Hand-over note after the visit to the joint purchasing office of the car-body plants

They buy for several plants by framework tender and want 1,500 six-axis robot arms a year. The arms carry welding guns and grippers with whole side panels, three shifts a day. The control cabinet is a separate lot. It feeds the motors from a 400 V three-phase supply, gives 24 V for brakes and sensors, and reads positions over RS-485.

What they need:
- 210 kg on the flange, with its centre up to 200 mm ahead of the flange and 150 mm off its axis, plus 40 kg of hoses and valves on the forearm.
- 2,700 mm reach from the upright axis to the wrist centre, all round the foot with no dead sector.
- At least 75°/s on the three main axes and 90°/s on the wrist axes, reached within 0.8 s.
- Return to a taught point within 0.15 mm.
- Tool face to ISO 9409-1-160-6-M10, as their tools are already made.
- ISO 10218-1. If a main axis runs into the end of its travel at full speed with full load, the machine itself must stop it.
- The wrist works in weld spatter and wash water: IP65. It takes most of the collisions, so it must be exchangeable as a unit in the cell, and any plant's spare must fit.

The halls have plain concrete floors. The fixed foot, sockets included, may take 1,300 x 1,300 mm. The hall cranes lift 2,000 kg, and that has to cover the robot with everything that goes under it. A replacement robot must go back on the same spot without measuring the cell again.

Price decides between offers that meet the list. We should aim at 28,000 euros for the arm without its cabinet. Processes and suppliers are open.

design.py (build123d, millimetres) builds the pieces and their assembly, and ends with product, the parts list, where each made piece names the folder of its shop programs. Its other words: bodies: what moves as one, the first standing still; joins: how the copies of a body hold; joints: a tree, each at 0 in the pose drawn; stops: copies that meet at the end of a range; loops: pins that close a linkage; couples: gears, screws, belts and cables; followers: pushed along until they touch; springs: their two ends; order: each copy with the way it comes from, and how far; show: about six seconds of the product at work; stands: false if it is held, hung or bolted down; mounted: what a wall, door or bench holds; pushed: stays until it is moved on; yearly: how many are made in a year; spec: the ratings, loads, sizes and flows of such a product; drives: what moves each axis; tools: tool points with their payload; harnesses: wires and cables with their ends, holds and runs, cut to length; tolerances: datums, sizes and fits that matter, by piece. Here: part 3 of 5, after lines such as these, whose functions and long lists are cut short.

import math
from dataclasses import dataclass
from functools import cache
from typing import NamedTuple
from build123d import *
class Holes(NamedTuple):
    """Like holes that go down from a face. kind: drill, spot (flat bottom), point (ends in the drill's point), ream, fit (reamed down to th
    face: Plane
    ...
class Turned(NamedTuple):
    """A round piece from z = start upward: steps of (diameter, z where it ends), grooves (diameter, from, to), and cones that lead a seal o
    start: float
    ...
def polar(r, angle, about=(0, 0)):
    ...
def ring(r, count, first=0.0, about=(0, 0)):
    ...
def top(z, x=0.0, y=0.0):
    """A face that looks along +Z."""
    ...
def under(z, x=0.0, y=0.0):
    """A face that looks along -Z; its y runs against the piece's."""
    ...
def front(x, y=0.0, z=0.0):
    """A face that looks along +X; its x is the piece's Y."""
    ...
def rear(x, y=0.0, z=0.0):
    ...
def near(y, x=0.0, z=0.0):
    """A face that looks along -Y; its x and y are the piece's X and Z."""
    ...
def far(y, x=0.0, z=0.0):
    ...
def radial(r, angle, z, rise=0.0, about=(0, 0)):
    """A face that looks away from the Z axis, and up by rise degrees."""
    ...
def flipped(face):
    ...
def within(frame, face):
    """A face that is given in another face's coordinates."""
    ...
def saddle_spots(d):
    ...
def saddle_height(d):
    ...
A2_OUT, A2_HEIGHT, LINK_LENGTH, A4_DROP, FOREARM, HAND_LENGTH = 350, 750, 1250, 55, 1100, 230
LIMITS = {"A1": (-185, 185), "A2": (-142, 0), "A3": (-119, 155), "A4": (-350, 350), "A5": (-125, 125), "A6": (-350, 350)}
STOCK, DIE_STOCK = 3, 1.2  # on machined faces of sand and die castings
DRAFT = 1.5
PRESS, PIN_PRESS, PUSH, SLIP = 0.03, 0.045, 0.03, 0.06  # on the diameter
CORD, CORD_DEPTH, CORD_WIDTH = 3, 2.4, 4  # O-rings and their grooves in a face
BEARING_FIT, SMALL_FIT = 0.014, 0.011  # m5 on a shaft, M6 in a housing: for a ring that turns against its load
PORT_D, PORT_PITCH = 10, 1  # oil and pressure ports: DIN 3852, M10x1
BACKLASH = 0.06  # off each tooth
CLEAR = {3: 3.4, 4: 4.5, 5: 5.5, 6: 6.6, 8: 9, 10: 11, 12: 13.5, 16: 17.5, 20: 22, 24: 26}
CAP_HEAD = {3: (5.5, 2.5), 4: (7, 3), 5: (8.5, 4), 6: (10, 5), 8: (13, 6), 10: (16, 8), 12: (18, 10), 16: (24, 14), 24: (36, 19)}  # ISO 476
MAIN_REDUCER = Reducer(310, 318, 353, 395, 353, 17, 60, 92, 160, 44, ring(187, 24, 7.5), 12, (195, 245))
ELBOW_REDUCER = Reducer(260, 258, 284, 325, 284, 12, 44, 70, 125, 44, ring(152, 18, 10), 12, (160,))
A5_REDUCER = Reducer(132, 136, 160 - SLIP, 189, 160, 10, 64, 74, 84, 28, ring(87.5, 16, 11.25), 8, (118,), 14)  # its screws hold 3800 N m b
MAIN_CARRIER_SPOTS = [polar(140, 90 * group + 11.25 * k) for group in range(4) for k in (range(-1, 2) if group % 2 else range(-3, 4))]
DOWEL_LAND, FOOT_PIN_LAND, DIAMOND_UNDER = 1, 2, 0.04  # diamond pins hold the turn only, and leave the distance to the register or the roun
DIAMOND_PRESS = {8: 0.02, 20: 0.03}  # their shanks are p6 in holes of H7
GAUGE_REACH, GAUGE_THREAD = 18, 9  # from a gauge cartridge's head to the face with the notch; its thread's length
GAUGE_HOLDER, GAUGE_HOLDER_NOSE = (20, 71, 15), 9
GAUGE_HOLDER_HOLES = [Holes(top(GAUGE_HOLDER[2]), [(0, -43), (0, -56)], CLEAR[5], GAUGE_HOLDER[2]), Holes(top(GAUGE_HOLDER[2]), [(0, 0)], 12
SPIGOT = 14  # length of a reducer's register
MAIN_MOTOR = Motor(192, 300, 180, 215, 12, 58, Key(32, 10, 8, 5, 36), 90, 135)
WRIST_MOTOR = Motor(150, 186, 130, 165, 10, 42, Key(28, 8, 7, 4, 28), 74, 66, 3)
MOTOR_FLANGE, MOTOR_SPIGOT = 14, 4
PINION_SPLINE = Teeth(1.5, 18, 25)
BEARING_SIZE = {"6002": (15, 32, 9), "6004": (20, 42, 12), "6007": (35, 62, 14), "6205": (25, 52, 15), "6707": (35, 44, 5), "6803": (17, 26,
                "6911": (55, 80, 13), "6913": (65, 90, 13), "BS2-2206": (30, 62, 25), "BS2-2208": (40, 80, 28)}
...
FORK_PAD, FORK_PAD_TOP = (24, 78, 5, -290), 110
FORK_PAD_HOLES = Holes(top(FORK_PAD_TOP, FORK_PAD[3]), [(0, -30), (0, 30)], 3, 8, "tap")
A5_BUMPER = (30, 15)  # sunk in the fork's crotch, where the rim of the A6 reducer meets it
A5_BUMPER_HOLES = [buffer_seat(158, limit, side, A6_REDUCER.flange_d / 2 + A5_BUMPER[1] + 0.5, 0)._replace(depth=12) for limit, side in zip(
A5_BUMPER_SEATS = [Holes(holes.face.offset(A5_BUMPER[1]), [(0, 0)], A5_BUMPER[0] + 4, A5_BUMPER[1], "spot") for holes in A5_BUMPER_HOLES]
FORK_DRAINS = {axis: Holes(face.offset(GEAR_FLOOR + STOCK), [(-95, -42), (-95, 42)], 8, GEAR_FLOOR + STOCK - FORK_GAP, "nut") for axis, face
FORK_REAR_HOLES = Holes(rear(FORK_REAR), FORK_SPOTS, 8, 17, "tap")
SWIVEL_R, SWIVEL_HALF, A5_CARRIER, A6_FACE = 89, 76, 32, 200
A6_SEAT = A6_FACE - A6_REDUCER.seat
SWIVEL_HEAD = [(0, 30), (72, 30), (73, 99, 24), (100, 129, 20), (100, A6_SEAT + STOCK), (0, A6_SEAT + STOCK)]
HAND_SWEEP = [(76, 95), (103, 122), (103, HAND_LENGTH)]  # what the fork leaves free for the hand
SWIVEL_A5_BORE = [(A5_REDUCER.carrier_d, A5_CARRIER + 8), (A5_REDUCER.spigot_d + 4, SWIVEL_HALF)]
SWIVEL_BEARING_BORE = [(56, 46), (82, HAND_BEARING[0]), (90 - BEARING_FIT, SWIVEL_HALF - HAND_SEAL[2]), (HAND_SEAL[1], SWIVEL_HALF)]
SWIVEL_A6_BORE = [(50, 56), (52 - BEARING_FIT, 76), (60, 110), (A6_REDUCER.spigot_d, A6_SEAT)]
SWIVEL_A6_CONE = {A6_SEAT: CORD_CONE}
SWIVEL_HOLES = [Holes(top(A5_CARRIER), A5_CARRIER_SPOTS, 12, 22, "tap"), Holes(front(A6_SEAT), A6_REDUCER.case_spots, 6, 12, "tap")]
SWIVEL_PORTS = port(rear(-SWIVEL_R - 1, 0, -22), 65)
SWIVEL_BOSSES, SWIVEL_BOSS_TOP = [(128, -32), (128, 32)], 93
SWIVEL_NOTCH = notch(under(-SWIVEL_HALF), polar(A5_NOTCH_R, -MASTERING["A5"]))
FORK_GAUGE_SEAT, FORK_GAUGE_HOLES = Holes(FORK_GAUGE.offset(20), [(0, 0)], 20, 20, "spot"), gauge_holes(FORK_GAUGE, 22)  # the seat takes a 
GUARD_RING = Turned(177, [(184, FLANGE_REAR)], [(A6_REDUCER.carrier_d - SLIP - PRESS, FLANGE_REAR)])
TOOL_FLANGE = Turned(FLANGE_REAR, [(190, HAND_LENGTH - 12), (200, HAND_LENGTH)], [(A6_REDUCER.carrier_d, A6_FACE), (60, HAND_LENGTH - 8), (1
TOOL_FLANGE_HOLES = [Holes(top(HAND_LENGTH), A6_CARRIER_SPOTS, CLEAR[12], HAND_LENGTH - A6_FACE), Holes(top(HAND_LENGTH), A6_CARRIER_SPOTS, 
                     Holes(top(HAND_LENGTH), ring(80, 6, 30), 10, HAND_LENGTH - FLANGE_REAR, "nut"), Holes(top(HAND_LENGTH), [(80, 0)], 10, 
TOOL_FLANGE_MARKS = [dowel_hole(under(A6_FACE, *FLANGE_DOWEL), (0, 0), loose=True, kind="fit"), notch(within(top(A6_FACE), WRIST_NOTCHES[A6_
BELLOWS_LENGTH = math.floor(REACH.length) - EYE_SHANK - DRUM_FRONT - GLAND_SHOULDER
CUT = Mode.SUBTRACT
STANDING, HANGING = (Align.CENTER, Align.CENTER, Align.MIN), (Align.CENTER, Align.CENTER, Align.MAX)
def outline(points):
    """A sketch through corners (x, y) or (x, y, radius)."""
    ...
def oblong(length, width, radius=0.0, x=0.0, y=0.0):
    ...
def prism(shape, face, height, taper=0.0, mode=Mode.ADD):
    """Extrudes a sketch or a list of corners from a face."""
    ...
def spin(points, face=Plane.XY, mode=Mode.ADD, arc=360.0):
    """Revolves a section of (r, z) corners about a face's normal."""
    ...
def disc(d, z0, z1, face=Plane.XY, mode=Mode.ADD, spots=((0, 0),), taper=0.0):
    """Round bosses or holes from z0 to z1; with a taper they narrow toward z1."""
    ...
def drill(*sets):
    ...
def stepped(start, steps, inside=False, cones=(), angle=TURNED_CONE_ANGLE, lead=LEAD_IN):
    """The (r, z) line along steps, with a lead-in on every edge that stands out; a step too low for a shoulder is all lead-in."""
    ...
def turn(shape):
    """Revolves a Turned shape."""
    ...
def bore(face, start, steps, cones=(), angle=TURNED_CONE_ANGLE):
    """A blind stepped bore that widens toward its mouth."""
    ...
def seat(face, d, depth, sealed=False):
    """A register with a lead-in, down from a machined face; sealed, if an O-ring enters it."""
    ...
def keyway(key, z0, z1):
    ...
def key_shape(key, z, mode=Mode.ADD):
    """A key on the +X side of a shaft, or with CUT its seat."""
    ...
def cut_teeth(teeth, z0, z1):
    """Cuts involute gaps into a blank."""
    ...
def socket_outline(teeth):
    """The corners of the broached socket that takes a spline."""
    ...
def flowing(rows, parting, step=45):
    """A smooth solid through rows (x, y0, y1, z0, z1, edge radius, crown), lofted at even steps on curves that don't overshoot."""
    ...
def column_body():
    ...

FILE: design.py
@cache
def column_rooms():
    """What the cores leave open: the tub of the A1 motor, the pockets on both sides of A2, and the hollow under the deck."""
    a2, cheek_y = DRIVE_FACES["A2"], -A2_CARRIER - DRIVE_RIM
    with BuildPart() as rooms:
        prism(TUB_SIDE, near(130), 260)
        prism(TUB_PLAN, top(0), 700, mode=Mode.INTERSECT)
        prism(TOWER_WINDOW, near(130), 90)
        spin(CHEEK_SECTION, a2, CUT)
        spin([(0, -140), (HUB_ROOM_R, -140), (HUB_ROOM_R, -DRIVE_RIM, HUB_COVE), (0, -DRIVE_RIM)], a2)
        prism([(HUB_WALL_END, -140), (560, -140), (560, cheek_y), (HUB_WALL_END, cheek_y, HUB_WALL_RUN_OUT)], top(A2_AT[1] - 250), 460)
        disc(2 * MOTOR_ROOM_R, DECK, 140, a2)
        spin(COLUMN_HOLLOW)
        inner, outer, half = DRIVER_WAY
        spin([(inner, DECK + 20), (outer, DECK + 20), (outer, 680), (inner, 680)], top(0).rotated((0, 0, -half)), arc=2 * half)
        disc(DRIVER_END, DECK + 20, 680, spots=MAIN_CARRIER_SPOTS[:1])
        prism([*DRIVER_WINDOW, *[(y, -z) for y, z in DRIVER_WINDOW[::-1]]], front(inner, 0, A2_AT[1]), 60)
        for window in CABLE_WINDOWS:
            prism(window, top(10), 70)
        for face in DRIVE_FACES.values():
            prism(oblong(190, 190, 32), face.offset(DECK - 1), MOTOR_SEAT + STOCK + 1 - DECK, mode=CUT)
            register, spigot = MAIN_REDUCER.carrier_d / 2 - STOCK, MAIN_MOTOR.spigot_d / 2 - STOCK
            spin([(0, -DRIVE_RIM - 1), (register, -DRIVE_RIM - 1), (register, -STOCK), (spigot - 6, -STOCK), (spigot - 4, DECK - 2), (spigot, DECK), (spigot, MOTOR_SEAT + STOCK + 1), (0, MOTOR_SEAT + STOCK + 1)], face)
    return rooms.part


def column_cam():
    plan = top(0).rotated((0, 0, A1_CAM_ANGLE))
    root = [(r, side * half, radius) for side in (-1, 1) for r, half, radius in A1_CAM_ROOT[::-side]]
    loft([plan.offset(A1_CAM_LOW) * oblong(40, 32, 4, x=A1_CAM_R), plan.offset(DECK - 4) * outline(root)], ruled=True)
    prism(oblong(76, A1_CAM_WEB, 4, x=A1_CAM_R - 43), plan.offset(2 - DRIVE_RIM), DECK)  # its web to the hub


def cross_keyway(face, width, depth):
    prism(oblong(width, 2 * BLOCK_THICK, x=BLOCK_KEY_X), face, -depth, mode=CUT)


def make_rotating_column():
    with BuildPart() as column:
        add(column_body())
        add(column_rooms(), mode=CUT)
        column_cam()
        for axis, face in DRIVE_FACES.items():
            prism(oblong(192, 192, 32), face.offset(MOTOR_SEAT), STOCK, mode=CUT)
            disc(MAIN_MOTOR.spigot_d, MOTOR_SEAT - MOTOR_SPIGOT - 2, MOTOR_SEAT, face, CUT)
            seat(flipped(face.offset(-DRIVE_RIM)), MAIN_REDUCER.carrier_d, DRIVE_RIM)
            drill(CARRIER_HOLES[axis], CARRIER_SPOT_FACES[axis], MOTOR_HOLES[axis], OIL_WAYS[axis], OIL_THREADS[axis])
        disc(TRUNNION_OUTSIDE + 18, 0, STOCK, TRUNNION_FACE, CUT)
        seat(TRUNNION_FACE, TRUNNION_SEAT, TRUNNION_BORE)
        prism(oblong(400, 60, x=50), LEDGE_HOLES.face, STOCK, mode=CUT)
        cross_keyway(LEDGE_HOLES.face, *LEDGE_KEYWAY)
        prism(oblong(86, 46), COLUMN_HOLDER, STOCK, mode=CUT)
        prism(oblong(400, 60), far(GATE_FLAT), 2 * STOCK, mode=CUT)
        drill(DECK_DRAINS, LEDGE_HOLES, LEDGE_KEY_HOLE, LEDGE_DOWEL_HOLE, LEDGE_SIDE_HOLES, COLUMN_BRIM_HOLES, COLUMN_HOLDER_HOLES, LIMIT_PAD_HOLE, *A2_BUFFER_HOLES, *COLUMN_SADDLE_HOLES, *COLUMN_GAUGE_HOLES)
    return column.part


@cache
def block_casting():
    with BuildPart() as block:
        prism(BLOCK_SIDE, top(0), BLOCK_THICK, DRAFT)
        fillet(block.edges().group_by(Axis.Z)[-1].filter_by(lambda edge: edge.center().Y > BLOCK_FOOT + 10), 3)
        prism(oblong(*BLOCK_PAD[:2], 6, y=-BLOCK_FOOT - 4 - BLOCK_PAD[1] / 2), under(0), BLOCK_PAD[2], DRAFT)
    return block.part


def make_bearing_block():
    with BuildPart() as block:
        add(block_casting())
        prism(oblong(600, 100), near(BLOCK_FOOT), 10, mode=CUT)
        cross_keyway(BLOCK_SOLE, *BLOCK_KEYWAY)
        seat(top(BLOCK_THICK), TRUNNION_SEAT, BLOCK_THICK - BLOCK_LIP)
        disc(BLOCK_BORE, 0, BLOCK_LIP, mode=CUT)
        disc(*BLOCK_GROOVE, mode=CUT)
        disc(120, 0, STOCK, EYE_BOLT_FACE, CUT)
        drill(*BLOCK_HOLES, EYE_BOLT_HOLE)
    return block.part


def cap(d, hole, depth):
    """A plug cap; z = 0 is the face it lies on."""
    r = hole / 2
    with BuildPart() as plug:
        spin([(0, 0), (r - 2.4, 0), (r - 2.2, -depth), (r + 0.2, -depth), (r + 0.4, 0), (d / 2, 0), (d / 2 - 0.08, 2.5, 1.5), (0, 2.5)])
    return plug.part


def make_block_cap():
    return cap(*CAPS["block"])


def make_horn_cap():
    return cap(*CAPS["horn"])

def pinion(kind):
    with BuildPart() as shaft:
        turn(PINIONS[kind])
        keyway(MAIN_MOTOR.key, PINIONS[kind].start, PINION_KEYWAY_END)
        cut_teeth(PINION_SPLINE, PINION_END[kind] - PINION_TEETH, PINION_END[kind])
    return shaft.part


def make_drive_pinion():
    return pinion("main")


def make_elbow_pinion():
    return pinion("elbow")


# ================================================================ link arm
@cache
def link_body():
    with BuildPart() as link:
        add(flowing(LINK_ROWS, LINK_PARTING))
        spin(ELBOW_SECTION, top(0, LINK_LENGTH))
        for x, y, z in LINK_PADS:
            prism(oblong(LINK_PAD[0] + 4, LINK_PAD[1] + 4, 10, x, y), top(z - 22), 22, 6)
        disc(42, LINK_BOSS_TOP - 16, LINK_BOSS_TOP, spots=LINK_BOSSES, taper=15)
        disc(14, LINK_BOSS_TOP, LINK_BOSS_TOP - 2, mode=CUT, spots=LINK_BOSSES, taper=55)
        for (width, length, off, low), root in zip(LINK_LUGS, LINK_LUG_ROOTS):
            prism(oblong(width, length, 6, off, length / 2), root, root.origin.Z - low, 1)
        inner, outer, width = ELBOW_EAR
        for face, height in ((top, 24), (under, LINK_PARTING - ELBOW_GAUGE_Z + 11)):
            prism(oblong(outer - inner, width, 5, (inner + outer) / 2), face(LINK_PARTING, LINK_LENGTH).rotated((0, 0, ELBOW_EAR_ANGLE)), height, DRAFT)
        spin([(0, HORN_FACE), (32, HORN_FACE), (38, HORN_FACE + 16), (0, HORN_FACE + 16)], top(0, *HORN_AT), CUT)
    return link.part


@cache
def link_room():
    """The cable way from the mouth at A2 to the recess at A3, with the slot for the counterbalancer's eye."""
    rows = [(x - 10 * (x < -50), y0 + LINK_WALL, min(y1 - LINK_WALL, 114), z0 + LINK_WALL, z1 - LINK_WALL, 16, 0.8 * crown) for x, y0, y1, z0, z1, _, crown in LINK_ROWS if x < 1000]
    with BuildPart() as room:
        add(flowing(rows + LINK_WINDOW, 255))
        with BuildSketch(mode=Mode.PRIVATE) as mouth:
            add(outline(LINK_MOUTH))
            with Locations(HORN_AT):
                Circle(HORN_R, mode=CUT)
        prism(mouth.sketch, top(160), 190)
        prism(EYE_SLOT, top(-BALANCER_Y - EYE_GAP / 2), EYE_GAP)
        spin(ELBOW_RECESS, top(0, LINK_LENGTH))
        prism(oblong(LINK_PAD[0], 60, 8), LOWER_PAD, -GUIDE_HOLES.depth, mode=CUT)
    return room.part


def hub_cam(face, r, height, shoulder=A2_CAM_HALF, heel=(HUB_R, A2_CAM_HALF)):
    """It is square on the side that strikes, the face's -y."""
    prism([(190, -A2_CAM_HALF), (r, -A2_CAM_HALF, 3), (r, shoulder, 18), heel, (heel[0] - 17, heel[1])], face, height, 1)


@cache
def link_hub():
    """The hub on A2 with its rear stop cam."""
    angle, r, low, _ = A2_CAMS[1]
    with BuildPart() as hub:
        spin(HUB_SECTION)
        hub_cam(under(LINK_PARTING).rotated((0, 0, angle)), r, LINK_PARTING - low)
        wall = 17 - HUB_R
        loft([front(x, 0, HUB_TOP) * outline([(foot, -2), (foot, 0), (wall, height), (wall, -2)]) for x, foot, height in HUB_BLEND], ruled=True)
    return hub.part


def link_hubs():
    add(link_hub())
    spin(HUB_CUP, mode=CUT)
    spin(ELBOW_CUP, top(0, LINK_LENGTH), CUT)


def make_link_arm():
    with BuildPart() as link:
        add(link_body())
        add(link_room(), mode=CUT)
        link_hubs()
        disc(2 * HUB_R + 2, LINK_SEAT - STOCK, LINK_SEAT, mode=CUT)
        seat(under(LINK_SEAT), MAIN_REDUCER.spigot_d, SPIGOT + 2, sealed=True)
        seat(under(ELBOW_SECTION[0][1], LINK_LENGTH), ELBOW_REDUCER.carrier_d, A3_CARRIER - ELBOW_SECTION[0][1])
        inner, outer, depth = ELBOW_LAND
        spin([(inner, -depth), (outer, -depth), (outer, 0), (inner, 0)], top(ELBOW_FLOOR, LINK_LENGTH), CUT)
        prism(oblong(8, 100, x=ELBOW_FLAT + 4), top(ELBOW_FLOOR, LINK_LENGTH), -50, mode=CUT)
        prism(oblong(*ELBOW_GAUGE_FLAT), ELBOW_GAUGE, 10, mode=CUT)
        seat(top(HORN_FACE, *HORN_AT), PIVOT_D, 5)
        drill(*LINK_OIL_HOLES, LINK_CASE_HOLES, LINK_DOWEL_HOLE, *ELBOW_HOLES, *ELBOW_GAUGE_HOLES, HORN_HOLE, HORN_THREAD, *LINK_CAM_HOLES, *PAD_HOLES, LINK_SLEEVE_HOLES)
    return link.part


@cache
def cam_casting():
    with BuildPart() as cam:
        hub_cam(top(CAM_LOW), CAM_R, CAM_NOSE[1] - CAM_LOW, CAM_SHOULDER, CAM_HEEL)
        spin([*HUB_SECTION[:3], (HUB_R + 0.3, HUB_TOP), (0, HUB_TOP)], mode=CUT)
    return cam.part


def make_stop_cam():
    with BuildPart() as cam:
        add(cam_casting())
        prism(oblong(100, 100, x=CAM_R - 40, y=A2_CAM_STEP - 50), top(CAM_LOW), CAM_NOSE[0] - CAM_LOW, mode=CUT)
        drill(*CAM_HOLES)
    return cam.part


def sleeve_bore(mode=Mode.ADD):
    width, height, length = SLEEVE
    prism(oblong(width - 2 * SLEEVE_WALL, height - 2 * SLEEVE_WALL, 28, y=-height / 2), under(length), length, SLEEVE_DRAFT, mode)


@cache
def sleeve_moulding():
    width, height, length = SLEEVE
    with BuildPart() as sleeve:
        prism(oblong(width, height, 28 + SLEEVE_WALL, y=height / 2), top(0), length, SLEEVE_DRAFT)
        sleeve_bore(CUT)
        fillet(sleeve.faces().sort_by(Axis.Z)[-1].inner_wires()[0].edges(), 0.2 * SLEEVE_WALL)
        prism(oblong(38, SLEEVE_WALL, y=SLEEVE_WALL / 2), top(0), SLEEVE_FOOT, SLEEVE_DRAFT)
    return sleeve.part


def make_conduit_sleeve():
    """Both conduits slide and swivel in it where they leave the link arm."""
    with BuildPart() as sleeve:
        add(sleeve_moulding())
        with Locations(SLEEVE_HOLES.face), Locations(*SLEEVE_HOLES.spots):
            Cone(0, SINK_D / 2, SINK_D / 2, align=HANGING, mode=CUT)
        drill(SLEEVE_HOLES)
    return sleeve.part


# ================================================================ arm
def belt_cover_outline():
    with BuildSketch() as sketch:
        add(outline(BELT_WINDOW))
        offset(amount=BELT_RIM)
    return sketch.sketch


@cache
def arm_body():
    bracket = top(0).rotated((0, 0, BRACKET_ANGLE))
    with BuildPart() as arm:
        add(flowing(ARM_ROWS, 0, 36))
        with BuildSketch(front(120, -A4_DROP + 15, 36)):
            Circle(108)
        with BuildSketch(front(480, -A4_DROP - 4, 30)):
            Circle(90)
        loft()
        with BuildPart():
            prism(POST_WEB_SIDE, within(POST_FOOT, front(-A3_POST[0])), 140)
            prism(POST_WEB_PLAN, POST_FOOT, BRACKET_TOP, 1, Mode.INTERSECT)
        spin([(0, A3_SEAT + STOCK), (166, A3_SEAT + STOCK), (172, 160), (0, 160)], mode=CUT)
        disc(340, 60, A3_SEAT + STOCK, taper=2)
        prism(oblong(204, 204, 24), under(-70), STOCK - 70 - A3_MOTOR_SEAT, 3)
        prism(oblong(80, 40, 8), flipped(ARM_CLAMP), 33, -3)
        prism(oblong(90, 60, 6, 450, -A4_DROP), top(-TUBE_R), 10, -10)  # pad for the rating plate
        with BuildSketch(mode=Mode.PRIVATE) as foot:
            add(outline(BRACKET_SIDE))
            offset(amount=3)
        prism(foot.sketch, bracket, BRACKET_TOP, 1)
        with BuildPart():
            prism(POST_ROOT, POST_ROOT_FACE, 160)
            prism(oblong(120, 300, x=268), bracket, BRACKET_TOP, 1, Mode.INTERSECT)
        prism(BRACKET_GUSSET, top(0), 70, DRAFT)
        lean = A3_BUFFER_Z * math.tan(math.radians(1))
        prism(oblong(A3_POST[0] + 2 * lean, A3_POST[1] + 2 * lean, 8, y=A3_POST[1] / 2 - STOCK), POST_FOOT, BRACKET_TOP, 1)
        prism(belt_cover_outline(), top(BELT_COVER_SEAT + 6), -6 - STOCK, DRAFT)
        prism(oblong(36, 76, 17, -8, -214), top(90), 20, -8, CUT)
    return arm.part


@cache
def arm_room():
    with BuildPart() as room:
        add(flowing(ARM_ROOM, 0, 36))
        disc(WRIST_SPIGOT - 2 * STOCK, ARM_ROOM[-1][0] - 1, ARM_FRONT + 10, front(0, -A4_DROP))
        disc(340, A3_CUP_FLOOR - A3_CUP_WALL, 130, mode=CUT)
        prism(oblong(200, 200, 24), under(-78), 50, mode=CUT)
        for x0, x1, width in BULKHEADS.values():
            prism(oblong(width, 260), front(x0, -A4_DROP), x1 - x0, mode=CUT)
            disc(72, x0 - 1, x1 + 1, front(0, -A4_DROP))
        prism(BELT_WINDOW, top(BELT_COVER_SEAT - STOCK), 30)
        disc(WRIST_MOTOR.spigot_d - 2 * STOCK, ARM_REAR - 10, -150, front(0), spots=[(y, 0) for y in WRIST_MOTOR_Y.values()])
    return room.part


def arm_cups():
    disc(ELBOW_REDUCER.spigot_d - 2 * STOCK, A3_SEAT + STOCK, A3_CUP_FLOOR, mode=CUT, taper=DRAFT)
    disc(MAIN_MOTOR.spigot_d - 2 * STOCK, A3_MOTOR_SEAT - STOCK, -77, mode=CUT, taper=DRAFT)


def make_arm_housing():
    wrist_face = ARM_WRIST_HOLES.face
    with BuildPart() as arm:
        add(arm_body())
        add(arm_room(), mode=CUT)
        arm_cups()
        prism(oblong(800, 300), rear(ARM_REAR), 10, mode=CUT)
        disc(300, 0, 10, wrist_face, CUT)
        disc(328, A3_SEAT, A3_SEAT + STOCK, mode=CUT)
        prism(oblong(206, 206), A3_MOTOR_HOLES.face, STOCK, mode=CUT)
        seat(A3_CASE_HOLES.face, ELBOW_REDUCER.spigot_d, SPIGOT + 2, sealed=True)
        seat(top(A3_CUP_FLOOR), PINION_SEAL[1], A3_CUP_WALL)
        seat(A3_MOTOR_HOLES.face, MAIN_MOTOR.spigot_d, MOTOR_SPIGOT + 2)
        seat(wrist_face, WRIST_SPIGOT, WRIST_PILOT + 2)
        prism(oblong(*RETAINER_SEAT), REAR_SEAT, STOCK, mode=CUT)
        disc(REAR_SEAT_D, -REAR_SEAT_DEPTH, 0, REAR_SEAT, CUT)
        seat(FRONT_SEAT, FRONT_SEAT_D, FRONT_SEAT_DEPTH)
        prism(belt_cover_outline(), top(BELT_COVER_SEAT), -STOCK, mode=CUT)
        prism(oblong(POST_SEAT_LENGTH, A3_BUFFER_FLAT + 2, y=BRACKET_TOP - A3_BUFFER_Z + 1 - A3_BUFFER_FLAT / 2), A3_BUFFER_HOLES[1].face, 10, mode=CUT)
        for axis, holes in WRIST_MOTOR_HOLES.items():
            seat(holes.face, MOTOR_REGISTER[axis], REAR_WALL + 1)
        prism(BRACKET_POCKET, top(BRACKET_TOP).rotated((0, 0, BRACKET_ANGLE)), -HOLDER_THICK - 1, mode=CUT)
        prism(oblong(180, 18, 8.9, 271, -A3_BUFFER_WALL - 9), top(BRACKET_TOP).rotated((0, 0, BRACKET_ANGLE)), -A3_BUFFER_FLAT, mode=CUT)
        drill(*WRIST_MOTOR_HOLES.values(), A3_CASE_HOLES, A3_MOTOR_HOLES, ARM_WRIST_HOLES, ARM_HOLDER_HOLES, *A3_BUFFER_HOLES, *ARM_VENTS, BELT_ROOM_VENTS, VENT_SINKS, ARM_CLAMP_HOLES,
              *ARM_DOWEL_HOLES, *A3_OIL_SPOTS, *A3_OIL_PORTS, RETAINER_HOLES, BELT_COVER_HOLES)
    return arm.part


def make_belt_cover():
    """It is set on liquid gasket."""
    with BuildPart() as cover:
        prism(belt_cover_outline(), top(0), LID_THICK)
        drill(Holes(top(LID_THICK), BELT_COVER_SPOTS, CLEAR[5], LID_THICK))
    return cover.part


def make_bearing_retainer():
    with BuildPart() as retainer:
        prism(oblong(*RETAINER), top(0), RETAINER_THICK)
        Hole(RETAINER_BORE / 2)
        drill(Holes(top(RETAINER_THICK), RETAINER_HOLES.spots, CLEAR[5], RETAINER_THICK))
    return retainer.part


def groove_flank():
    """One side of the belt groove on +X: where its tip radius leaves the rim, where the straight flank begins, and where the root radius does."""
    along, across = Vector(polar(1, GROOVE_FLANK)), Vector(polar(1, GROOVE_FLANK + 90))
    foot = Vector(PULLEY_D / 2 - GROOVE_DEPTH + GROOVE_ROOT, 0) + across * GROOVE_ROOT
    head = foot + along * (math.sqrt((PULLEY_D / 2 - GROOVE_TIP) ** 2 - (foot.dot(across) + GROOVE_TIP) ** 2) - foot.dot(along))
    return (head + across * GROOVE_TIP).normalized() * PULLEY_D / 2, head, foot


def pulley(shape, lane, key, keyway_end=None):
    rim, head, foot = groove_flank()
    with BuildSketch() as groove:
        with BuildLine():
            Polyline((PULLEY_D / 2 + 1, 0), (PULLEY_D / 2 + 1, rim.Y), rim)
            RadiusArc(rim, head, GROOVE_TIP)
            Line(head, foot)
            mirror(about=Plane.XZ)
            RadiusArc(foot, (foot.X, -foot.Y), -GROOVE_ROOT)
        make_face()
    with BuildPart() as wheel:
        turn(shape)
        with BuildSketch(top(lane[0])), PolarLocations(0, PULLEY_TEETH):
            add(groove.sketch)
        extrude(amount=lane[1] - lane[0], mode=CUT)
        keyway(key, shape.start, keyway_end or shape.outside[-1][1])
    return wheel.part


def make_a4_motor_pulley():
    return pulley(MOTOR_PULLEYS["A4"], BELT_LANE["A4"], WRIST_MOTOR.key, PULLEY_KEYWAY_END)


def make_a5_motor_pulley():
    return pulley(MOTOR_PULLEYS["A5"], BELT_LANE["A5"], WRIST_MOTOR.key, PULLEY_KEYWAY_END)


def make_a4_shaft_pulley():
    return pulley(SHAFT_PULLEYS["A4"], BELT_LANE["A4"], OUTER_KEY)


def make_a5_shaft_pulley():
    return pulley(SHAFT_PULLEYS["A5"], BELT_LANE["A5"], MIDDLE_KEY)


def socket_shaft(axis, shape, key, key_at, spline, mouth, *holes):
    with BuildPart() as shaft:
        turn(shape)
        drill(*holes)
        key_shape(key, key_at, CUT)
        prism(socket_outline(spline), mouth, -SPLINE_LENGTH[axis] - 2, mode=CUT)
    return shaft.part


def splined_shaft(axis, shape, key, key_at, spline, start):
    with BuildPart() as shaft:
        turn(shape)
        key_shape(key, key_at, CUT)
        cut_teeth(spline, start, start + SPLINE_LENGTH[axis])
    return shaft.part


def make_a4_drive_shaft():
    return socket_shaft("A4", OUTER_SHAFT, OUTER_KEY, KEY_AT["outer"], OUTER_SPLINE, top(SHAFT_END["A4"]))


def make_a5_drive_shaft():
    return socket_shaft("A5", MIDDLE_SHAFT, MIDDLE_KEY, KEY_AT["middle"], MIDDLE_SPLINE, top(SHAFT_END["A5"]))


def make_a6_drive_shaft():
    return splined_shaft("A6", INNER_SHAFT, INNER_KEY, KEY_AT["inner"], INNER_SPLINE, INNER_SHAFT.grooves[0][2])


# ================================================================ wrist
def make_wrist_housing():
    with BuildPart() as housing:
        turn(INPUT_HOUSING)
        drill(INPUT_HOUSING_HOLES, *HOUSING_DOWEL_HOLES, *HOUSING_PORTS)
    return housing.part


def make_fork_flange():
    with BuildPart() as flange:
        turn(FORK_FLANGE)
        drill(*FORK_FLANGE_HOLES)
    return flange.part


def cheek(inset):
    """The outline of the fork's cheeks and covers."""
    big, small = CHEEK_FRONT_R - inset, CHEEK_REAR_R - inset
    touch = 90 + math.degrees(math.asin((big - small) / -CROSS_X))
    with BuildSketch() as sketch:
        with BuildLine():
            nose = ThreePointArc(polar(big, -touch), (big, 0), polar(big, touch))
            tail = ThreePointArc(polar(small, touch, (CROSS_X, 0)), (CROSS_X - small, 0), polar(small, -touch, (CROSS_X, 0)))
            Line(nose @ 1, tail @ 0)
            Line(tail @ 1, nose @ 0)
        make_face()
    return sketch.sketch


def cheek_rim():
    """From A5 out to the middle of the covers' joint face and round it, as (x, y) and (x, y, radius of the arc that ends there)."""
    nose, tail = CHEEK_FRONT_R - CHEEK_RIM / 2, CHEEK_REAR_R - CHEEK_RIM / 2
    return [(0, 0), (0, nose), (nose, 0, -nose), (0, -nose, -nose), (CROSS_X, -tail), (CROSS_X - tail, 0, -tail), (CROSS_X, tail, -tail), (0, nose)]


@cache
def fork_body():
    with BuildPart() as fork:
        for face in FORK_SIDES.values():
            prism(cheek(-2.2), face, FORK_HALF + STOCK, 1)
        spin(FORK_NECK, front(0))
        prism(oblong(*FORK_PAD), top(FORK_PAD_TOP - 18), 18, 5)  # pad for the rating plate
        for face in FORK_SIDES.values():
            prism(cheek(CHEEK_RIM - 0.6), flipped(face.offset(FORK_HALF + STOCK)), FORK_HALF - GEAR_FLOOR, 1, CUT)
            for y in (-70, 70):
                prism(oblong(64, 30, 10, -109, y), face.offset(GEAR_FLOOR), 16, 5)  # over the reliefs for the hand
            disc(35, GEAR_FLOOR, IDLER_SEAT + STOCK, face, spots=[(IDLER_X, 0)], taper=DRAFT)
        disc(26, GEAR_FLOOR, GEAR_FLOOR + 14, FORK_SIDES["A6"], spots=[(CHEEK_FRONT_R - CHEEK_RIM, 0)], taper=5)  # over the seat of the gauge cartridge
        disc(A5_REDUCER.flange_d + 5, GEAR_FLOOR, A5_SEAT + STOCK, taper=5)
    return fork.part

@cache
def fork_room():
    """The gap between the cheeks with its reliefs for the hand, and the room of the bevel gears."""
    with BuildPart() as room:
        prism(FORK_SLOT, top(-FORK_GAP), 2 * FORK_GAP)
        for angle in (share * limit for limit in LIMITS["A5"] for share in (0.88, 1.01)):
            spin([(0, HAND_SWEEP[0][1]), *HAND_SWEEP, (0, HAND_LENGTH)], radial(0, angle, 0))
        disc(90 - 2 * STOCK + 2, -GEAR_FLOOR - 10, GEAR_FLOOR + 10, spots=[(CROSS_X, 0)])
        spin([(0, FORK_REAR - 10), (FORK_THROAT / 2, FORK_REAR - 10), (FORK_THROAT / 2, -268), (46, -250), (46, CROSS_X - 20), (0, CROSS_X - 20)], front(0))
        for axis, face in FORK_SIDES.items():
            disc(FORK_AXIS_SEATS[axis][0] - 2 * STOCK, 0, GEAR_FLOOR + 10, face)
    return room.part


def make_wrist_fork():
    with BuildPart() as fork:
        add(fork_body())
        add(fork_room(), mode=CUT)
        disc(220, 0, STOCK, FORK_REAR_HOLES.face, CUT)
        seat(FORK_REAR_HOLES.face, FORK_SPIGOT, FORK_SPIGOT_LENGTH + 1)
        drill(FORK_REAR_HOLES, FORK_EAR_SEATS, FORK_PAD_HOLES, *FORK_PORTS, FORK_GAUGE_SEAT, *FORK_GAUGE_HOLES, *A5_BUMPER_SEATS, *A5_BUMPER_HOLES)
        for axis, face in FORK_SIDES.items():
            prism(cheek(-5), face.offset(FORK_HALF), STOCK, mode=CUT)
            for x, (d, land, height) in ((0, FORK_AXIS_SEATS[axis]), (CROSS_X, FORK_AXIS_SEATS["A6"])):
                floor = face.shift_origin((x, 0, 0)).offset(height)
                disc(land, 0, STOCK, floor, CUT)
                seat(floor, d, height - FORK_GAP + 1, sealed=True)
            drill(FORK_COVER_HOLES[axis], FORK_CROSS_HOLES[axis], FORK_AXIS_HOLES[axis], *FORK_IDLER_HOLES[axis], FORK_DRAINS[axis])
    return fork.part


@cache
def cover_dome(skin):
    """The cover's crowned outside, or what lies a skin's thickness under it."""
    with BuildPart() as dome:
        prism(cheek(1.25 * skin), top(-DIE_STOCK), COVER_SHOULDER + DIE_STOCK - 0.65 * skin, 3)
        extrude(dome.faces().sort_by(Axis.Z)[-1], COVER_HEIGHT - COVER_SHOULDER - 0.35 * skin, taper=90 - COVER_SLOPE)
        fillet(dome.edges().filter_by(Plane.XY).group_by(Axis.Z)[1], 10 - skin)
        fillet(dome.edges().group_by(Axis.Z)[-1], 100)
    return dome.part


@cache
def cover_casting():
    with BuildPart() as cover:
        add(cover_dome(0))
        with BuildPart(mode=CUT):
            add(cover_dome(COVER_WALL))
            disc(COVER_RECESS + 7, COVER_HEIGHT, -DIE_STOCK, mode=CUT, spots=COVER_SPOTS, taper=3)
            disc(40, COVER_HEIGHT - COVER_WALL, COVER_PLUG_HOLE.face.origin.Z - COVER_PLUG_HOLE.depth, mode=CUT, spots=COVER_PLUG_HOLE.spots, taper=55)
        disc(COVER_RECESS + 1, COVER_HEIGHT, COVER_GRIP, mode=CUT, spots=COVER_SPOTS, taper=2)
        disc(28, COVER_HEIGHT, COVER_PLUG_HOLE.face.origin.Z, mode=CUT, spots=COVER_PLUG_HOLE.spots, taper=10)
    return cover.part


def make_wrist_cover():
    with BuildPart() as cover:
        add(cover_casting())
        prism(cheek(-5), top(0), -DIE_STOCK, mode=CUT)
        drill(COVER_HOLES, COVER_PLUG_HOLE)
    return cover.part


def make_cover_gasket():
    with BuildPart() as gasket:
        with BuildSketch():
            add(cheek(0))
            add(cheek(CHEEK_RIM - 1), mode=CUT)
            with Locations(*COVER_SPOTS):
                Circle(GASKET_HOLE / 2, mode=CUT)
        extrude(amount=GASKET, dir=(0, 0, 1))
    return gasket.part


@cache
def swivel_casting():
    with BuildPart() as swivel:
        for face in FORK_SIDES.values():
            disc(2 * SWIVEL_R + 2, 0, SWIVEL_HALF, face, taper=DRAFT)
        spin(SWIVEL_HEAD, front(0))
        disc(18, SWIVEL_BOSS_TOP - 16, SWIVEL_BOSS_TOP, spots=SWIVEL_BOSSES, taper=5)
        disc(SWIVEL_A5_BORE[1][0] - 8, SWIVEL_HALF, SWIVEL_A5_BORE[0][1] + STOCK, mode=CUT, taper=3)
    return swivel.part


def make_swivel_housing():
    with BuildPart() as swivel:
        add(swivel_casting())
        disc(210, A6_SEAT, A6_SEAT + STOCK, front(0), CUT)
        bore(FORK_SIDES["A5"], A5_CARRIER, SWIVEL_A5_BORE)
        bore(FORK_SIDES["A6"], 0, SWIVEL_BEARING_BORE)
        bore(front(0), 0, SWIVEL_A6_BORE, SWIVEL_A6_CONE)
        drill(*SWIVEL_HOLES, *SWIVEL_PORTS, SWIVEL_NOTCH)
    return swivel.part


def make_guard_ring():
    with BuildPart() as guard:
        turn(GUARD_RING)
    return guard.part


def make_tool_flange():
    with BuildPart() as flange:
        turn(TOOL_FLANGE)
        drill(*TOOL_FLANGE_HOLES, *TOOL_FLANGE_MARKS)
    return flange.part


def make_bearing_cartridge():
    with BuildPart() as cartridge:
        turn(CARTRIDGE)
        drill(CARTRIDGE_HOLES)
    return cartridge.part


def make_cartridge_spacer():
    return turned(SPACERS["Cartridge spacer"])


def make_flange_spacer():
    return turned(SPACERS["Flange spacer"])


def make_seal_sleeve():
    return turned(SEAL_SLEEVE)


def make_gauge_holder():
    """It carries a gauge cartridge from the case of the A4 or A6 reducer over the turning flange."""
    width, length, thick = GAUGE_HOLDER
    with BuildPart() as bar:
        prism(oblong(width, length, y=GAUGE_HOLDER_NOSE - length / 2), top(0), thick)
        drill(*GAUGE_HOLDER_HOLES)
    return bar.part


def make_a5_wrist_shaft():
    return splined_shaft("A5", WRIST_MIDDLE_SHAFT, HOLLOW_KEY, KEY_AT["wrist middle"], MIDDLE_SPLINE, WRIST_MIDDLE_START)


def make_a6_wrist_shaft():
    return socket_shaft("A6", WRIST_INNER_SHAFT, SMALL_KEY, KEY_AT["wrist inner"], INNER_SPLINE, INNER_SOCKET.face, INNER_SOCKET)


def cross_shaft(size, key, key_at):
    with BuildPart() as shaft:
        turn(CROSS_SHAFTS[size])
        key_shape(key, key_at, CUT)
        key_shape(GEAR_KEY, KEY_AT["gear"], CUT)
    return shaft.part


def make_a5_cross_shaft():
    return cross_shaft("large", LARGE_KEY, KEY_AT["large bevel"])


def make_a6_cross_shaft():
    return cross_shaft("small", SMALL_KEY, KEY_AT["bevel"])


def spur_gear(teeth):
    with BuildPart() as gear:
        turn(SPUR_GEARS[teeth])
        keyway(GEAR_KEY, SPUR_GEARS[teeth].start, GEAR_LANE[1])
        cut_teeth(teeth, *GEAR_LANE)
    return gear.part


def make_spur_pinion():
    return spur_gear(SPUR_PINION)


def make_spur_wheel():
    return spur_gear(SPUR_WHEEL)


def make_idler_gear():
    with BuildPart() as gear:
        turn(IDLER)
        cut_teeth(SPUR_IDLER, *GEAR_LANE)
    return gear.part


def make_idler_axle():
    with BuildPart() as axle:
        turn(IDLER_AXLE)
    return axle.part


# ================================================================ counterbalancer; its round pieces have z along the rod
def end_outline(r, inset=0.0):
    """A round plate with a lug for each tie rod."""
    with BuildSketch() as sketch:
        Circle(r - inset)
        for x, y in TIE_SPOTS:
            SlotCenterPoint((0.9 * x, 0.9 * y), (x, y), 2 * (LUG_R - inset))
        fillet(sketch.vertices().filter_by(lambda v: abs(math.hypot(v.X, v.Y) - r + inset) < 0.01), 3)
    return sketch.sketch


def tie_holes(z0, z1):
    return Holes(top(z1), TIE_SPOTS, CLEAR[TIE_D], z1 - z0)


@cache
def yoke_casting():
    with BuildPart() as yoke:
        for face in (top(0), under(0)):
            disc(2 * YOKE_R, 0, YOKE_HALF, face, taper=DRAFT)
            disc(2 * LUG_R, 0, YOKE_HALF, face, spots=TIE_SPOTS, taper=DRAFT)
            disc(DRUM_BORE - 14, YOKE_HALF, 0, face, CUT, taper=2)
        for face in (top(0), under(0)):
            for side in (1, -1):
                prism(oblong(64, YOKE_BOSS_LENGTH, 8, y=side * (YOKE_BOSS + STOCK - YOKE_BOSS_LENGTH / 2)), face, YOKE_HALF - 5, DRAFT)
    return yoke.part


def make_trunnion_yoke():
    with BuildPart() as yoke:
        add(yoke_casting())
        for face in (top(YOKE_HALF), under(-YOKE_HALF)):
            seat(face, DRUM_D + 1, DRUM_SEAT)
        for holes in YOKE_PIN_HOLES:
            disc(100, 0, STOCK, holes.face, CUT)
        drill(tie_holes(-YOKE_HALF, YOKE_HALF), *YOKE_PIN_HOLES, *YOKE_THREADS, DRUM_PIN_HOLE)
    return yoke.part


def drum(length):
    with BuildPart() as shell:
        with BuildSketch():
            Circle(DRUM_D / 2)
            Circle(DRUM_BORE / 2, mode=CUT)
        extrude(amount=length)
        prism(oblong(4 * DRUM_WALL, DRUM_NOTCH[0], x=-DRUM_BORE / 2), top(0), DRUM_NOTCH[1], mode=CUT)
    return shell.part


def make_front_drum():
    return drum(DRUM_LENGTH["front"])


def make_rear_drum():
    return drum(DRUM_LENGTH["rear"])


@cache
def end_casting():
    """An end plate: z = 0 bears on the drum, and a rim below it centres it."""
    with BuildPart() as end:
        prism(end_outline(END_R), top(0), END_THICK, 2)
        spin([(DRUM_BORE / 2 - 12, 0), (DRUM_BORE / 2 - 11, -8), (DRUM_BORE / 2 - 2, -8), (DRUM_BORE / 2 - 1, 0)])
    return end.part


def make_drum_end():
    with BuildPart() as end:
        add(end_casting())
        drill(tie_holes(0, END_THICK), DRUM_BREATHER)
    return end.part


def well_outline(grow=0.0):
    width, length, off = WELL_POCKET
    with BuildSketch() as sketch:
        Circle(WELL_D / 2 + grow)
        add(oblong(width + 2 * grow, length + grow, 8 + grow, off, (length + grow) / 2))
        fillet(sketch.vertices().filter_by(lambda v: v.Y > 1 and abs(math.hypot(v.X, v.Y) - WELL_D / 2 - grow) < 0.01), 6)
    return sketch.sketch


@cache
def head_casting():
    with BuildPart() as head:
        add(end_casting())
        prism(oblong(2 * GALLERY_END + 6, 46, 10), under(0), HEAD_DEPTH + STOCK, 1)
        disc(108, 0, -HEAD_DEPTH - STOCK, taper=1)
        prism(well_outline(WELL_WALL), top(0), WELL_FLOOR - WELL_WALL, 2)
        disc(HEAD_LAND, END_THICK, END_THICK + STOCK, taper=10)
        prism(well_outline(), top(WELL_FLOOR), END_THICK + STOCK - WELL_FLOOR, -2, CUT)
    return head.part


def make_cylinder_head():
    """Its gallery joins the cylinder's rod side to both accumulators, the gauge, the filling valve and the burst disc."""
    with BuildPart() as head:
        add(head_casting())
        for face in (under(-HEAD_DEPTH), top(END_THICK)):
            disc(260, 0, STOCK, face, CUT)
        spin([(0, -HEAD_DEPTH), *stepped(-HEAD_DEPTH, HEAD_BORE, True, HEAD_CONES)[:-2], (HEAD_BORE[-1][0] / 2, WELL_FLOOR), (0, WELL_FLOOR)], mode=CUT)
        disc(*HEAD_RELIEF, mode=CUT)
        drill(tie_holes(0, END_THICK), *GALLERY_SEATS, *HEAD_HOLES)
    return head.part


def turned(shape):
    with BuildPart() as piece:
        turn(shape)
    return piece.part


def make_cylinder_barrel():
    return turned(BARREL)


def make_barrel_cap():
    with BuildPart() as end:
        turn(BARREL_CAP)
        drill(BREATHER_PORT)
    return end.part


def make_rod_gland():
    return turned(GLAND)


def make_piston():
    return turned(PISTON)


def make_piston_rod():
    return turned(ROD)


def puller_hole(shape):
    return Holes(top(shape.inside[0][1]), [(0, 0)], 10, 14, "tap")


def pivot_pin(shape):
    with BuildPart() as pin:
        turn(shape)
        drill(puller_hole(shape))
    return pin.part


def make_trunnion_pin():
    return pivot_pin(TRUNNION_PIN)


def make_horn_pin():
    return pivot_pin(HORN_PIN)


def eye_outline():
    with BuildSketch() as sketch:
        Circle(EYE_R)
        Rectangle(EYE_SHANK, EYE_WIDTH, align=(Align.MAX, Align.CENTER))
        fillet(sketch.vertices().filter_by(lambda v: -EYE_R < v.X < 0), 20)
    return sketch.sketch


def make_rod_eye():
    with BuildPart() as eye:
        prism(eye_outline(), top(-EYE_WIDTH / 2), EYE_WIDTH)
        bore(top(0), -EYE_WIDTH / 2, EYE_BORE)
        disc(*EYE_GROOVE, mode=CUT)
        drill(EYE_THREAD, *EYE_GREASE_WAY)
    return eye.part


def make_eye_sleeve():
    return turned(EYE_SLEEVE)


def bellows_crests():
    first = CUFF + 2 * BELLOWS_WALL + BELLOWS_BEND
    return [first + (BELLOWS_LENGTH - 2 * first) * k / (BELLOWS_FOLDS - 1) for k in range(BELLOWS_FOLDS)]


def bellows_line(outside=False):
    """The (r, z, radius) corners of the bellows' inside or outside, from the gland to the eye."""
    def bend(r, z, radius):
        return [(r, z + side * (radius + 0.1), radius) for side in (-1, 1)]

    wall, crests = BELLOWS_WALL * outside, bellows_crests()
    rear_r, front_r = (d / 2 + CUFF_WALL * outside for d in CUFFS.values())
    folds = [bend(BELLOWS_D / 2 - BELLOWS_CREST * (not outside), z, BELLOWS_BEND + wall) for z in crests]
    roots = [bend(BELLOWS_ROOT / 2 + wall, (a + b) / 2, BELLOWS_BEND + BELLOWS_WALL - wall) for a, b in zip(crests, crests[1:])]
    cuff = CUFF + BELLOWS_WALL - wall
    return [(rear_r, 0), (rear_r, cuff), *folds[0], *(p for root, fold in zip(roots, folds[1:]) for p in root + fold), (front_r, BELLOWS_LENGTH - cuff), (front_r, BELLOWS_LENGTH)]


def make_bellows():
    with BuildPart() as bellows:
        spin(bellows_line() + bellows_line(outside=True)[::-1])
        for z in bellows_crests():
            disc(BELLOWS_VENT_D, 1, -BELLOWS_VENT_DEPTH, rear(-BELLOWS_D / 2, 0, z), CUT)
    return bellows.part


# ================================================================ bought parts
def tube(inner, outer, z0, z1, edge=0.5):
    with BuildPart() as part:
        spin([(inner / 2, z0), (outer / 2, z0), (outer / 2, z1), (inner / 2, z1)])
        if edge:
            chamfer(part.edges().filter_by(GeomType.CIRCLE), edge)
    return part.part


def o_ring(bore):
    with BuildPart() as part:
        Torus((bore + CORD) / 2, CORD / 2)
    return part.part


def shaft_seal(d, outside, width, tight=0.0):
    """Its lip is drawn free, inside the shaft; tight: its rubber case is drawn so much larger than its seat."""
    with BuildPart() as seal:
        spin([(d / 2 + 1, 0), ((outside + tight) / 2, 0), ((outside + tight) / 2, width), (d / 2 + 1, width), (d / 2 - 0.8, width / 2)])
    return seal.part


def hexagon(across, face, height, mode=Mode.ADD):
    prism(ring(across / math.sqrt(3), 6), face, height, mode=mode)


def cap_screw(d, length):
    head, key = CAP_HEAD[d]
    with BuildPart() as screw:
        spin([(0, -length), (d / 2, -length), (d / 2, 0), (head / 2, 0), (head / 2, 0.9 * d), (head / 2 - 0.1 * d, d), (0, d)])
        hexagon(key, top(d), -0.55 * d, CUT)
    return screw.part


def button_screw(d, length):
    with BuildPart() as screw:
        spin([(0, -length), (d / 2, -length), (d / 2, 0), (0.875 * d, 0), (0.875 * d, 0.1 * d), (0.45 * d, 0.55 * d), (0, 0.55 * d)])
        hexagon(2 * d / 3, top(0.55 * d), -0.35 * d, CUT)
    return screw.part


def countersunk_screw(d, length):
    with BuildPart() as screw:
        spin([(0, -length), (d / 2, -length), (d / 2, -0.62 * d), (1.12 * d, 0), (0, 0)])
        hexagon(0.6 * d, top(0), -0.4 * d, CUT)
    return screw.part


def gauge_cartridge(reach):
    """A spring holds its pin 1 off the notch's face; a cap covers the thread for the dial gauge."""
    with BuildPart() as cartridge:
        spin([(0, 1 - reach), (2, 4.5 - reach), (2, 9 - reach), (4.5, 9 - reach), (4.5, 1 - GAUGE_THREAD), (0, 1 - GAUGE_THREAD)])
        spin([(0, -GAUGE_THREAD), (6, -GAUGE_THREAD), (6, 10, 1.5), (0, 10)])
        hexagon(13, top(0), 4)
    return cartridge.part


def bumper():
    d, height = A5_BUMPER
    with BuildPart() as part:
        spin([(0, -9), (4, -9), (4, 0), (d / 2, 0), (d / 2, height, 2), (0, height)])
    return part.part


def grease_nipple():
    with BuildPart() as nipple:
        spin([(0, -5), (3, -5), (3, 3), (2, 5), (3.25, 7.5), (2, 10), (0, 10)])
        hexagon(7, top(0), 3)
    return nipple.part


def screw_plug():
    with BuildPart() as plug:
        spin([(0, -7), (5, -7), (5, 0), (7.5, 0), (7.5, 3), (0, 3)])
        hexagon(5, top(3), -5, CUT)
    return plug.part


def set_screw(d, length):
    with BuildPart() as screw:
        disc(d, -length, 0)
        hexagon(d / 2, top(0), -d / 2, CUT)
    return screw.part


def nut(d, across, height):
    with BuildPart() as part:
        hexagon(across, top(0), height)
        Hole(d / 2)
    return part.part


def lock_nut():
    with BuildPart() as part:
        hexagon(16, top(0), 8.4)
        disc(15, 8.4, 11.4, taper=20)
        Hole(TIE_D / 2)
    return part.part


def stud(d, z0, z1):
    return turned(Turned(z0, [(d, z1)]))


def diamond_pin(d, shank, length, land):
    """A dowel whose head is relieved to two lands, toward +Y and -Y."""
    with BuildPart() as pin:
        prism([(land / 2, d / 2), (-land / 2, d / 2), (-0.4 * d, 0), (-land / 2, -d / 2), (land / 2, -d / 2), (0.4 * d, 0)], top(shank), length - shank)
        disc(d - DIAMOND_UNDER, shank, length, mode=Mode.INTERSECT)
        disc(d + DIAMOND_PRESS[d], 0, shank)
    return pin.part


def eye_bolt():
    with BuildPart() as bolt:
        spin([(0, -20), (6, -20), (6, 0), (15, 0), (15, 5), (7, 11), (0, 11)])
        with Locations(front(0, 0, 30)):
            Torus(21, 6)
    return bolt.part


def parallel_key(key):
    with BuildPart() as part:
        key_shape(key._replace(d=2 * key.sunk), 0)
    return part.part


def block_key():
    half = BLOCK_KEY[2] / 2
    with BuildPart() as key:
        Box(*BLOCK_KEY)
        with Locations(top(half)):
            CounterBoreHole(CLEAR[5] / 2, 5, 2 * half - BLOCK_KEY_GRIP)
    return key.part


def retaining_ring(clip):
    r, out = clip.groove_d / 2, math.copysign(1, clip.d - clip.groove_d)
    shift = 0.2 * clip.width * bool(clip.lug)
    circles = sorted([(r, 0), (r + out * (clip.width - shift), -out * shift)], reverse=True)
    with BuildPart() as part:
        with BuildSketch():
            for (radius, x), mode in zip(circles, (Mode.ADD, CUT)):
                with Locations((x, 0)):
                    Circle(radius, mode=mode)
            if clip.lug:
                middle = r + out * (clip.lug / 2 + 0.1)
                with Locations(*[polar(middle, side * math.degrees((clip.lug / 2 + 1) / middle)) for side in (1, -1)]):
                    Circle(clip.lug / 2)
                    Circle(clip.lug / 5, mode=CUT)
            Rectangle(clip.d, 3, align=(Align.MIN, Align.CENTER), mode=CUT)
        extrude(amount=clip.thick)
    return part.part


def shim(d):
    return tube(d + 0.1, SHIM_OUTSIDE[d], 0, SHIM, 0)


def bevel_gap(gear, z):
    """A tooth gap at height z over the apex: spherical involutes, swept along a logarithmic spiral."""
    teeth, lean = gear.teeth, math.sqrt(0.5)
    base, cone = math.asin(lean * math.cos(math.radians(teeth.angle))), teeth.pitch_r / lean
    involute = lambda slope: math.acos(min(1, math.cos(slope) / math.cos(base))) / math.sin(base) - math.acos(min(1, math.tan(base) / math.tan(slope)))

    def at(height, side):
        slope = math.pi / 4 + math.atan(height * teeth.module / cone)
        half = math.pi / 2 / teeth.count + BACKLASH / 2 / teeth.pitch_r + involute(slope) - involute(math.pi / 4)
        twist = gear.hand * math.tan(math.radians(SPIRAL)) / lean * math.log(z / math.cos(slope) / (cone - gear.face / 2))
        return Vector(*polar(z * math.tan(slope), math.degrees(twist + side * half)), z)

    left, right = (Edge.make_spline([at(height, side) for height in (-1.25, -0.7, 0, 0.6, 1.2)]) for side in (1, -1))
    return Wire([left, Edge.make_line(left @ 1, right @ 1), right, Edge.make_line(right @ 0, left @ 0)])


def bevel_gear(name):
    """Its apex is the origin, and its hub points up."""
    gear = BEVELS[name]
    m, r, lean = gear.teeth.module, gear.teeth.pitch_r, math.sqrt(0.5)
    toe, back = 1 - gear.face * lean / r, r + 2 * m
    heel = lambda h, scale=1.0: (scale * (r + h * lean), scale * (r - h * lean))  # (r, z) at height h over the pitch cone
    start, rim = heel(-2 * m, toe)[1], r + m / 2
    with BuildPart() as wheel:
        spin([heel(-2 * m, toe), heel(m, toe), heel(m, rim / heel(m)[0]), (rim, r - m / 2), heel(-2 * m / lean), (gear.hub_d / 2, back), (gear.hub_d / 2, gear.hub_end),
              *stepped(start, [(gear.key.d - BEARING_FIT, gear.hub_end)], True)[::-1]])
        with PolarLocations(0, gear.teeth.count, gear.first + 180 / gear.teeth.count):
            add(Solid.make_loft([bevel_gap(gear, 0.85 * toe * r + (back - 0.85 * toe * r) * k / 5) for k in range(6)]), mode=CUT)
        keyway(gear.key, 0, gear.hub_end)
    return wheel.part

def bearing_ring(size, inner):
    """One ring of a bearing, the inner one with the room of the balls or rollers."""
    d, outside, width = BEARING_SIZE[size]
    middle = (d + outside) / 2
    r, track = middle / 2 - 0.03 * inner, (outside - d) / 10
    with BuildPart() as race:
        spin([*stepped(0, [(d if inner else outside, width)], inner), (r, width), (r, 0.8 * width), (r + track, width / 2), (r, 0.2 * width), (r, 0)])
    return race.part


def twin_holder(bores=(CONDUIT_D, CONDUIT_D)):
    with BuildPart() as holder:
        prism([(-38, 0), (38, 0), (38, HOLDER_HEIGHT, 8), (-38, HOLDER_HEIGHT, 8)], near(HOLDER_THICK / 2), HOLDER_THICK)
        for d, z in zip(bores, HOLDER_BORES):
            disc(d, -HOLDER_THICK, HOLDER_THICK, near(0, z=z), CUT)
        drill(Holes(top(HOLDER_HEIGHT), HOLDER_SPOTS, CLEAR[6], HOLDER_HEIGHT), Holes(top(HOLDER_HEIGHT), HOLDER_SPOTS, 11, HOLDER_HEIGHT - HOLDER_GRIP))
    return holder.part


def hanging_holder():
    """Its z = 0 is the top of the link arm's hub, which it hangs over."""
    roof = GUIDE_ROOF - HUB_TOP
    with BuildPart() as holder:
        prism([(-26, roof), (-26, roof - GUIDE_HEIGHT, 8), (26, roof - GUIDE_HEIGHT, 8), (26, roof)], near(HOLDER_THICK / 2), HOLDER_THICK)
        disc(CONDUIT_D, -HOLDER_THICK, HOLDER_THICK, near(0), CUT, [(0, z) for z in HOLDER_BORES])
        drill(GUIDE_THREADS)
    return holder.part


def saddle(d):
    """A two-screw pipe clamp. Like the conduit holders it opens to take the cables, and is drawn shut, in one piece"""
    height = saddle_height(d)
    with BuildPart() as clamp:
        prism(oblong(d + 36, 30, 6), top(0), height)
        disc(d, -20, 20, near(0), CUT, [(0, height / 2)])
        drill(Holes(top(height), saddle_spots(d), CLEAR[6], height))
    return clamp.part


def wall_grommet():
    with BuildPart() as gland:
        spin([(18, -8), (28, -8), (28, -BOX_WALL), (INLET_D / 2, -BOX_WALL), (INLET_D / 2, 0), (30, 0), (30, 12), (18, 12)])
    return gland.part


def grommet():
    r = GROMMET_HOLE / 2
    with BuildPart() as part:
        spin([(8, -3), (r, -3), (r + 1, 0), (r, 0), (r, BULKHEAD_THICK), (r + 3, BULKHEAD_THICK), (r + 3, BULKHEAD_THICK + 3), (8, BULKHEAD_THICK + 3)])
    return part.part


def motor_socket():
    with BuildPart() as socket:
        prism(oblong(60, 124, 5), top(0), 5)
        prism(oblong(54, 96, 8), top(0), 28)
        prism(oblong(46, 88, 5), top(28), -18, mode=CUT)
        disc(44, 0, 10, mode=CUT)
        disc(50, 0, 3, mode=CUT)
        drill(Holes(top(5), MOTOR_SOCKET_HOLES.spots, CLEAR[5], 5))
    return socket.part


def socket_insert():
    return turned(Turned(-10, [(44, 0), (50, 3), (44, 22)]))


def blind_plug():
    return turned(Turned(-6, [(16, 0), (20, 3)]))


def data_socket():
    """An angled M17 panel socket; its mouth looks down."""
    with BuildPart() as socket:
        spin([(0, -12), (10, -12), (10, 0), (14, 0), (14, 4), (9, 4), (9, 24), (0, 24)])
        spin([(0, 12), (10, 12, 2), (10, -22), (8.5, -22), (8.5, -38), (7, -38), (7, -28), (0, -28)], front(0, 0, 24))
    return socket.part


def accumulator():
    """Drawn without its piston"""
    floor = 10 + ACCUMULATOR_CAP
    roof = floor + ACCUMULATOR_PISTON + ACCUMULATOR_STROKE
    r, inside, end = ACCUMULATOR_D / 2, ACCUMULATOR_BORE / 2, roof + ACCUMULATOR_CAP
    with BuildPart() as vessel:
        spin([(4, -14), (10, -14), (10, 0), (18, 0), (18, 10), (r, 10, 6), (r, end, 6), (8, end), (8, end + 20), (0, end + 20), (0, roof), (inside, roof), (inside, floor), (4, floor)])
        hexagon(24, top(end), 10)
    return vessel.part


def vent_plug(height):
    """The burst disc in its holder, or the breather filter."""
    with BuildPart() as plug:
        spin([(2.5, -8), (PORT_D / 2, -8), (PORT_D / 2, 0), (6, 0), (6, height, 1), (0, height), (0, height - 2), (2.5, height - 2)])
        hexagon(14, top(0), 6)
    return plug.part


def hose_clip(name):
    """A worm-drive clip, drawn tight on a cuff of the bellows; its screw points along Y."""
    r = CUFFS[name] / 2 + CUFF_WALL - BAND_SQUEEZE
    with BuildPart() as clip:
        disc(2 * (r + BAND_THICK), -BAND / 2, BAND / 2)
        prism(oblong(10, 12, 3, r + 5.5), far(-9), 18)
        hexagon(7, far(9, r + 6), 6)
        disc(2 * r, -BAND / 2, BAND / 2, mode=CUT)
    return clip.part


def guide_ring():
    inner, outer, width = GUIDE_RING
    with BuildPart() as band:
        add(tube(inner, outer - PUSH, -width / 2, width / 2))
        prism(oblong(outer, 2, x=outer / 2), top(-width / 2), width, mode=CUT)
    return band.part


def fitting(d, height):
    """The gauge or the filling valve."""
    with BuildPart() as part:
        spin([(0, -8), (5, -8), (5, 0), (8, 0), (8, 4), (d / 2, 4), (d / 2, height, 1), (0, height)])
    return part.part


def timing_belt():
    """Drawn without its 76 teeth"""
    with BuildPart() as belt:
        with BuildSketch(), Locations((MOTOR_PITCH / 2, 0)):
            SlotCenterToCenter(MOTOR_PITCH, PULLEY_D + 5.4)
            SlotCenterToCenter(MOTOR_PITCH, PULLEY_D + 0.1, mode=CUT)
        extrude(amount=BELT_WIDTH / 2, both=True)
    return belt.part


def coupling():
    shape = Turned(ARM_REAR + 6, [(42, INNER_SHAFT.outside[0][1])], [(WRIST_MOTOR.key.d, ARM_REAR + WRIST_MOTOR.shaft), (INNER_KEY.d, INNER_SHAFT.outside[0][1])])
    with BuildPart() as sleeve:
        turn(shape)
        keyway(WRIST_MOTOR.key, shape.start, shape.inside[0][1])
        keyway(INNER_KEY, shape.inside[0][1], shape.inside[1][1])
    return sleeve.part


class MotorParts(NamedTuple):
    housing: Part
    stator: Part
    rotor: Part
    bearing: Part
    brake: Part
    resolver: Part


def motor_layout(motor):
    """Where the two bearings stand, and the stack's middle."""
    return -20, -motor.stack - 66, -36 - motor.stack / 2
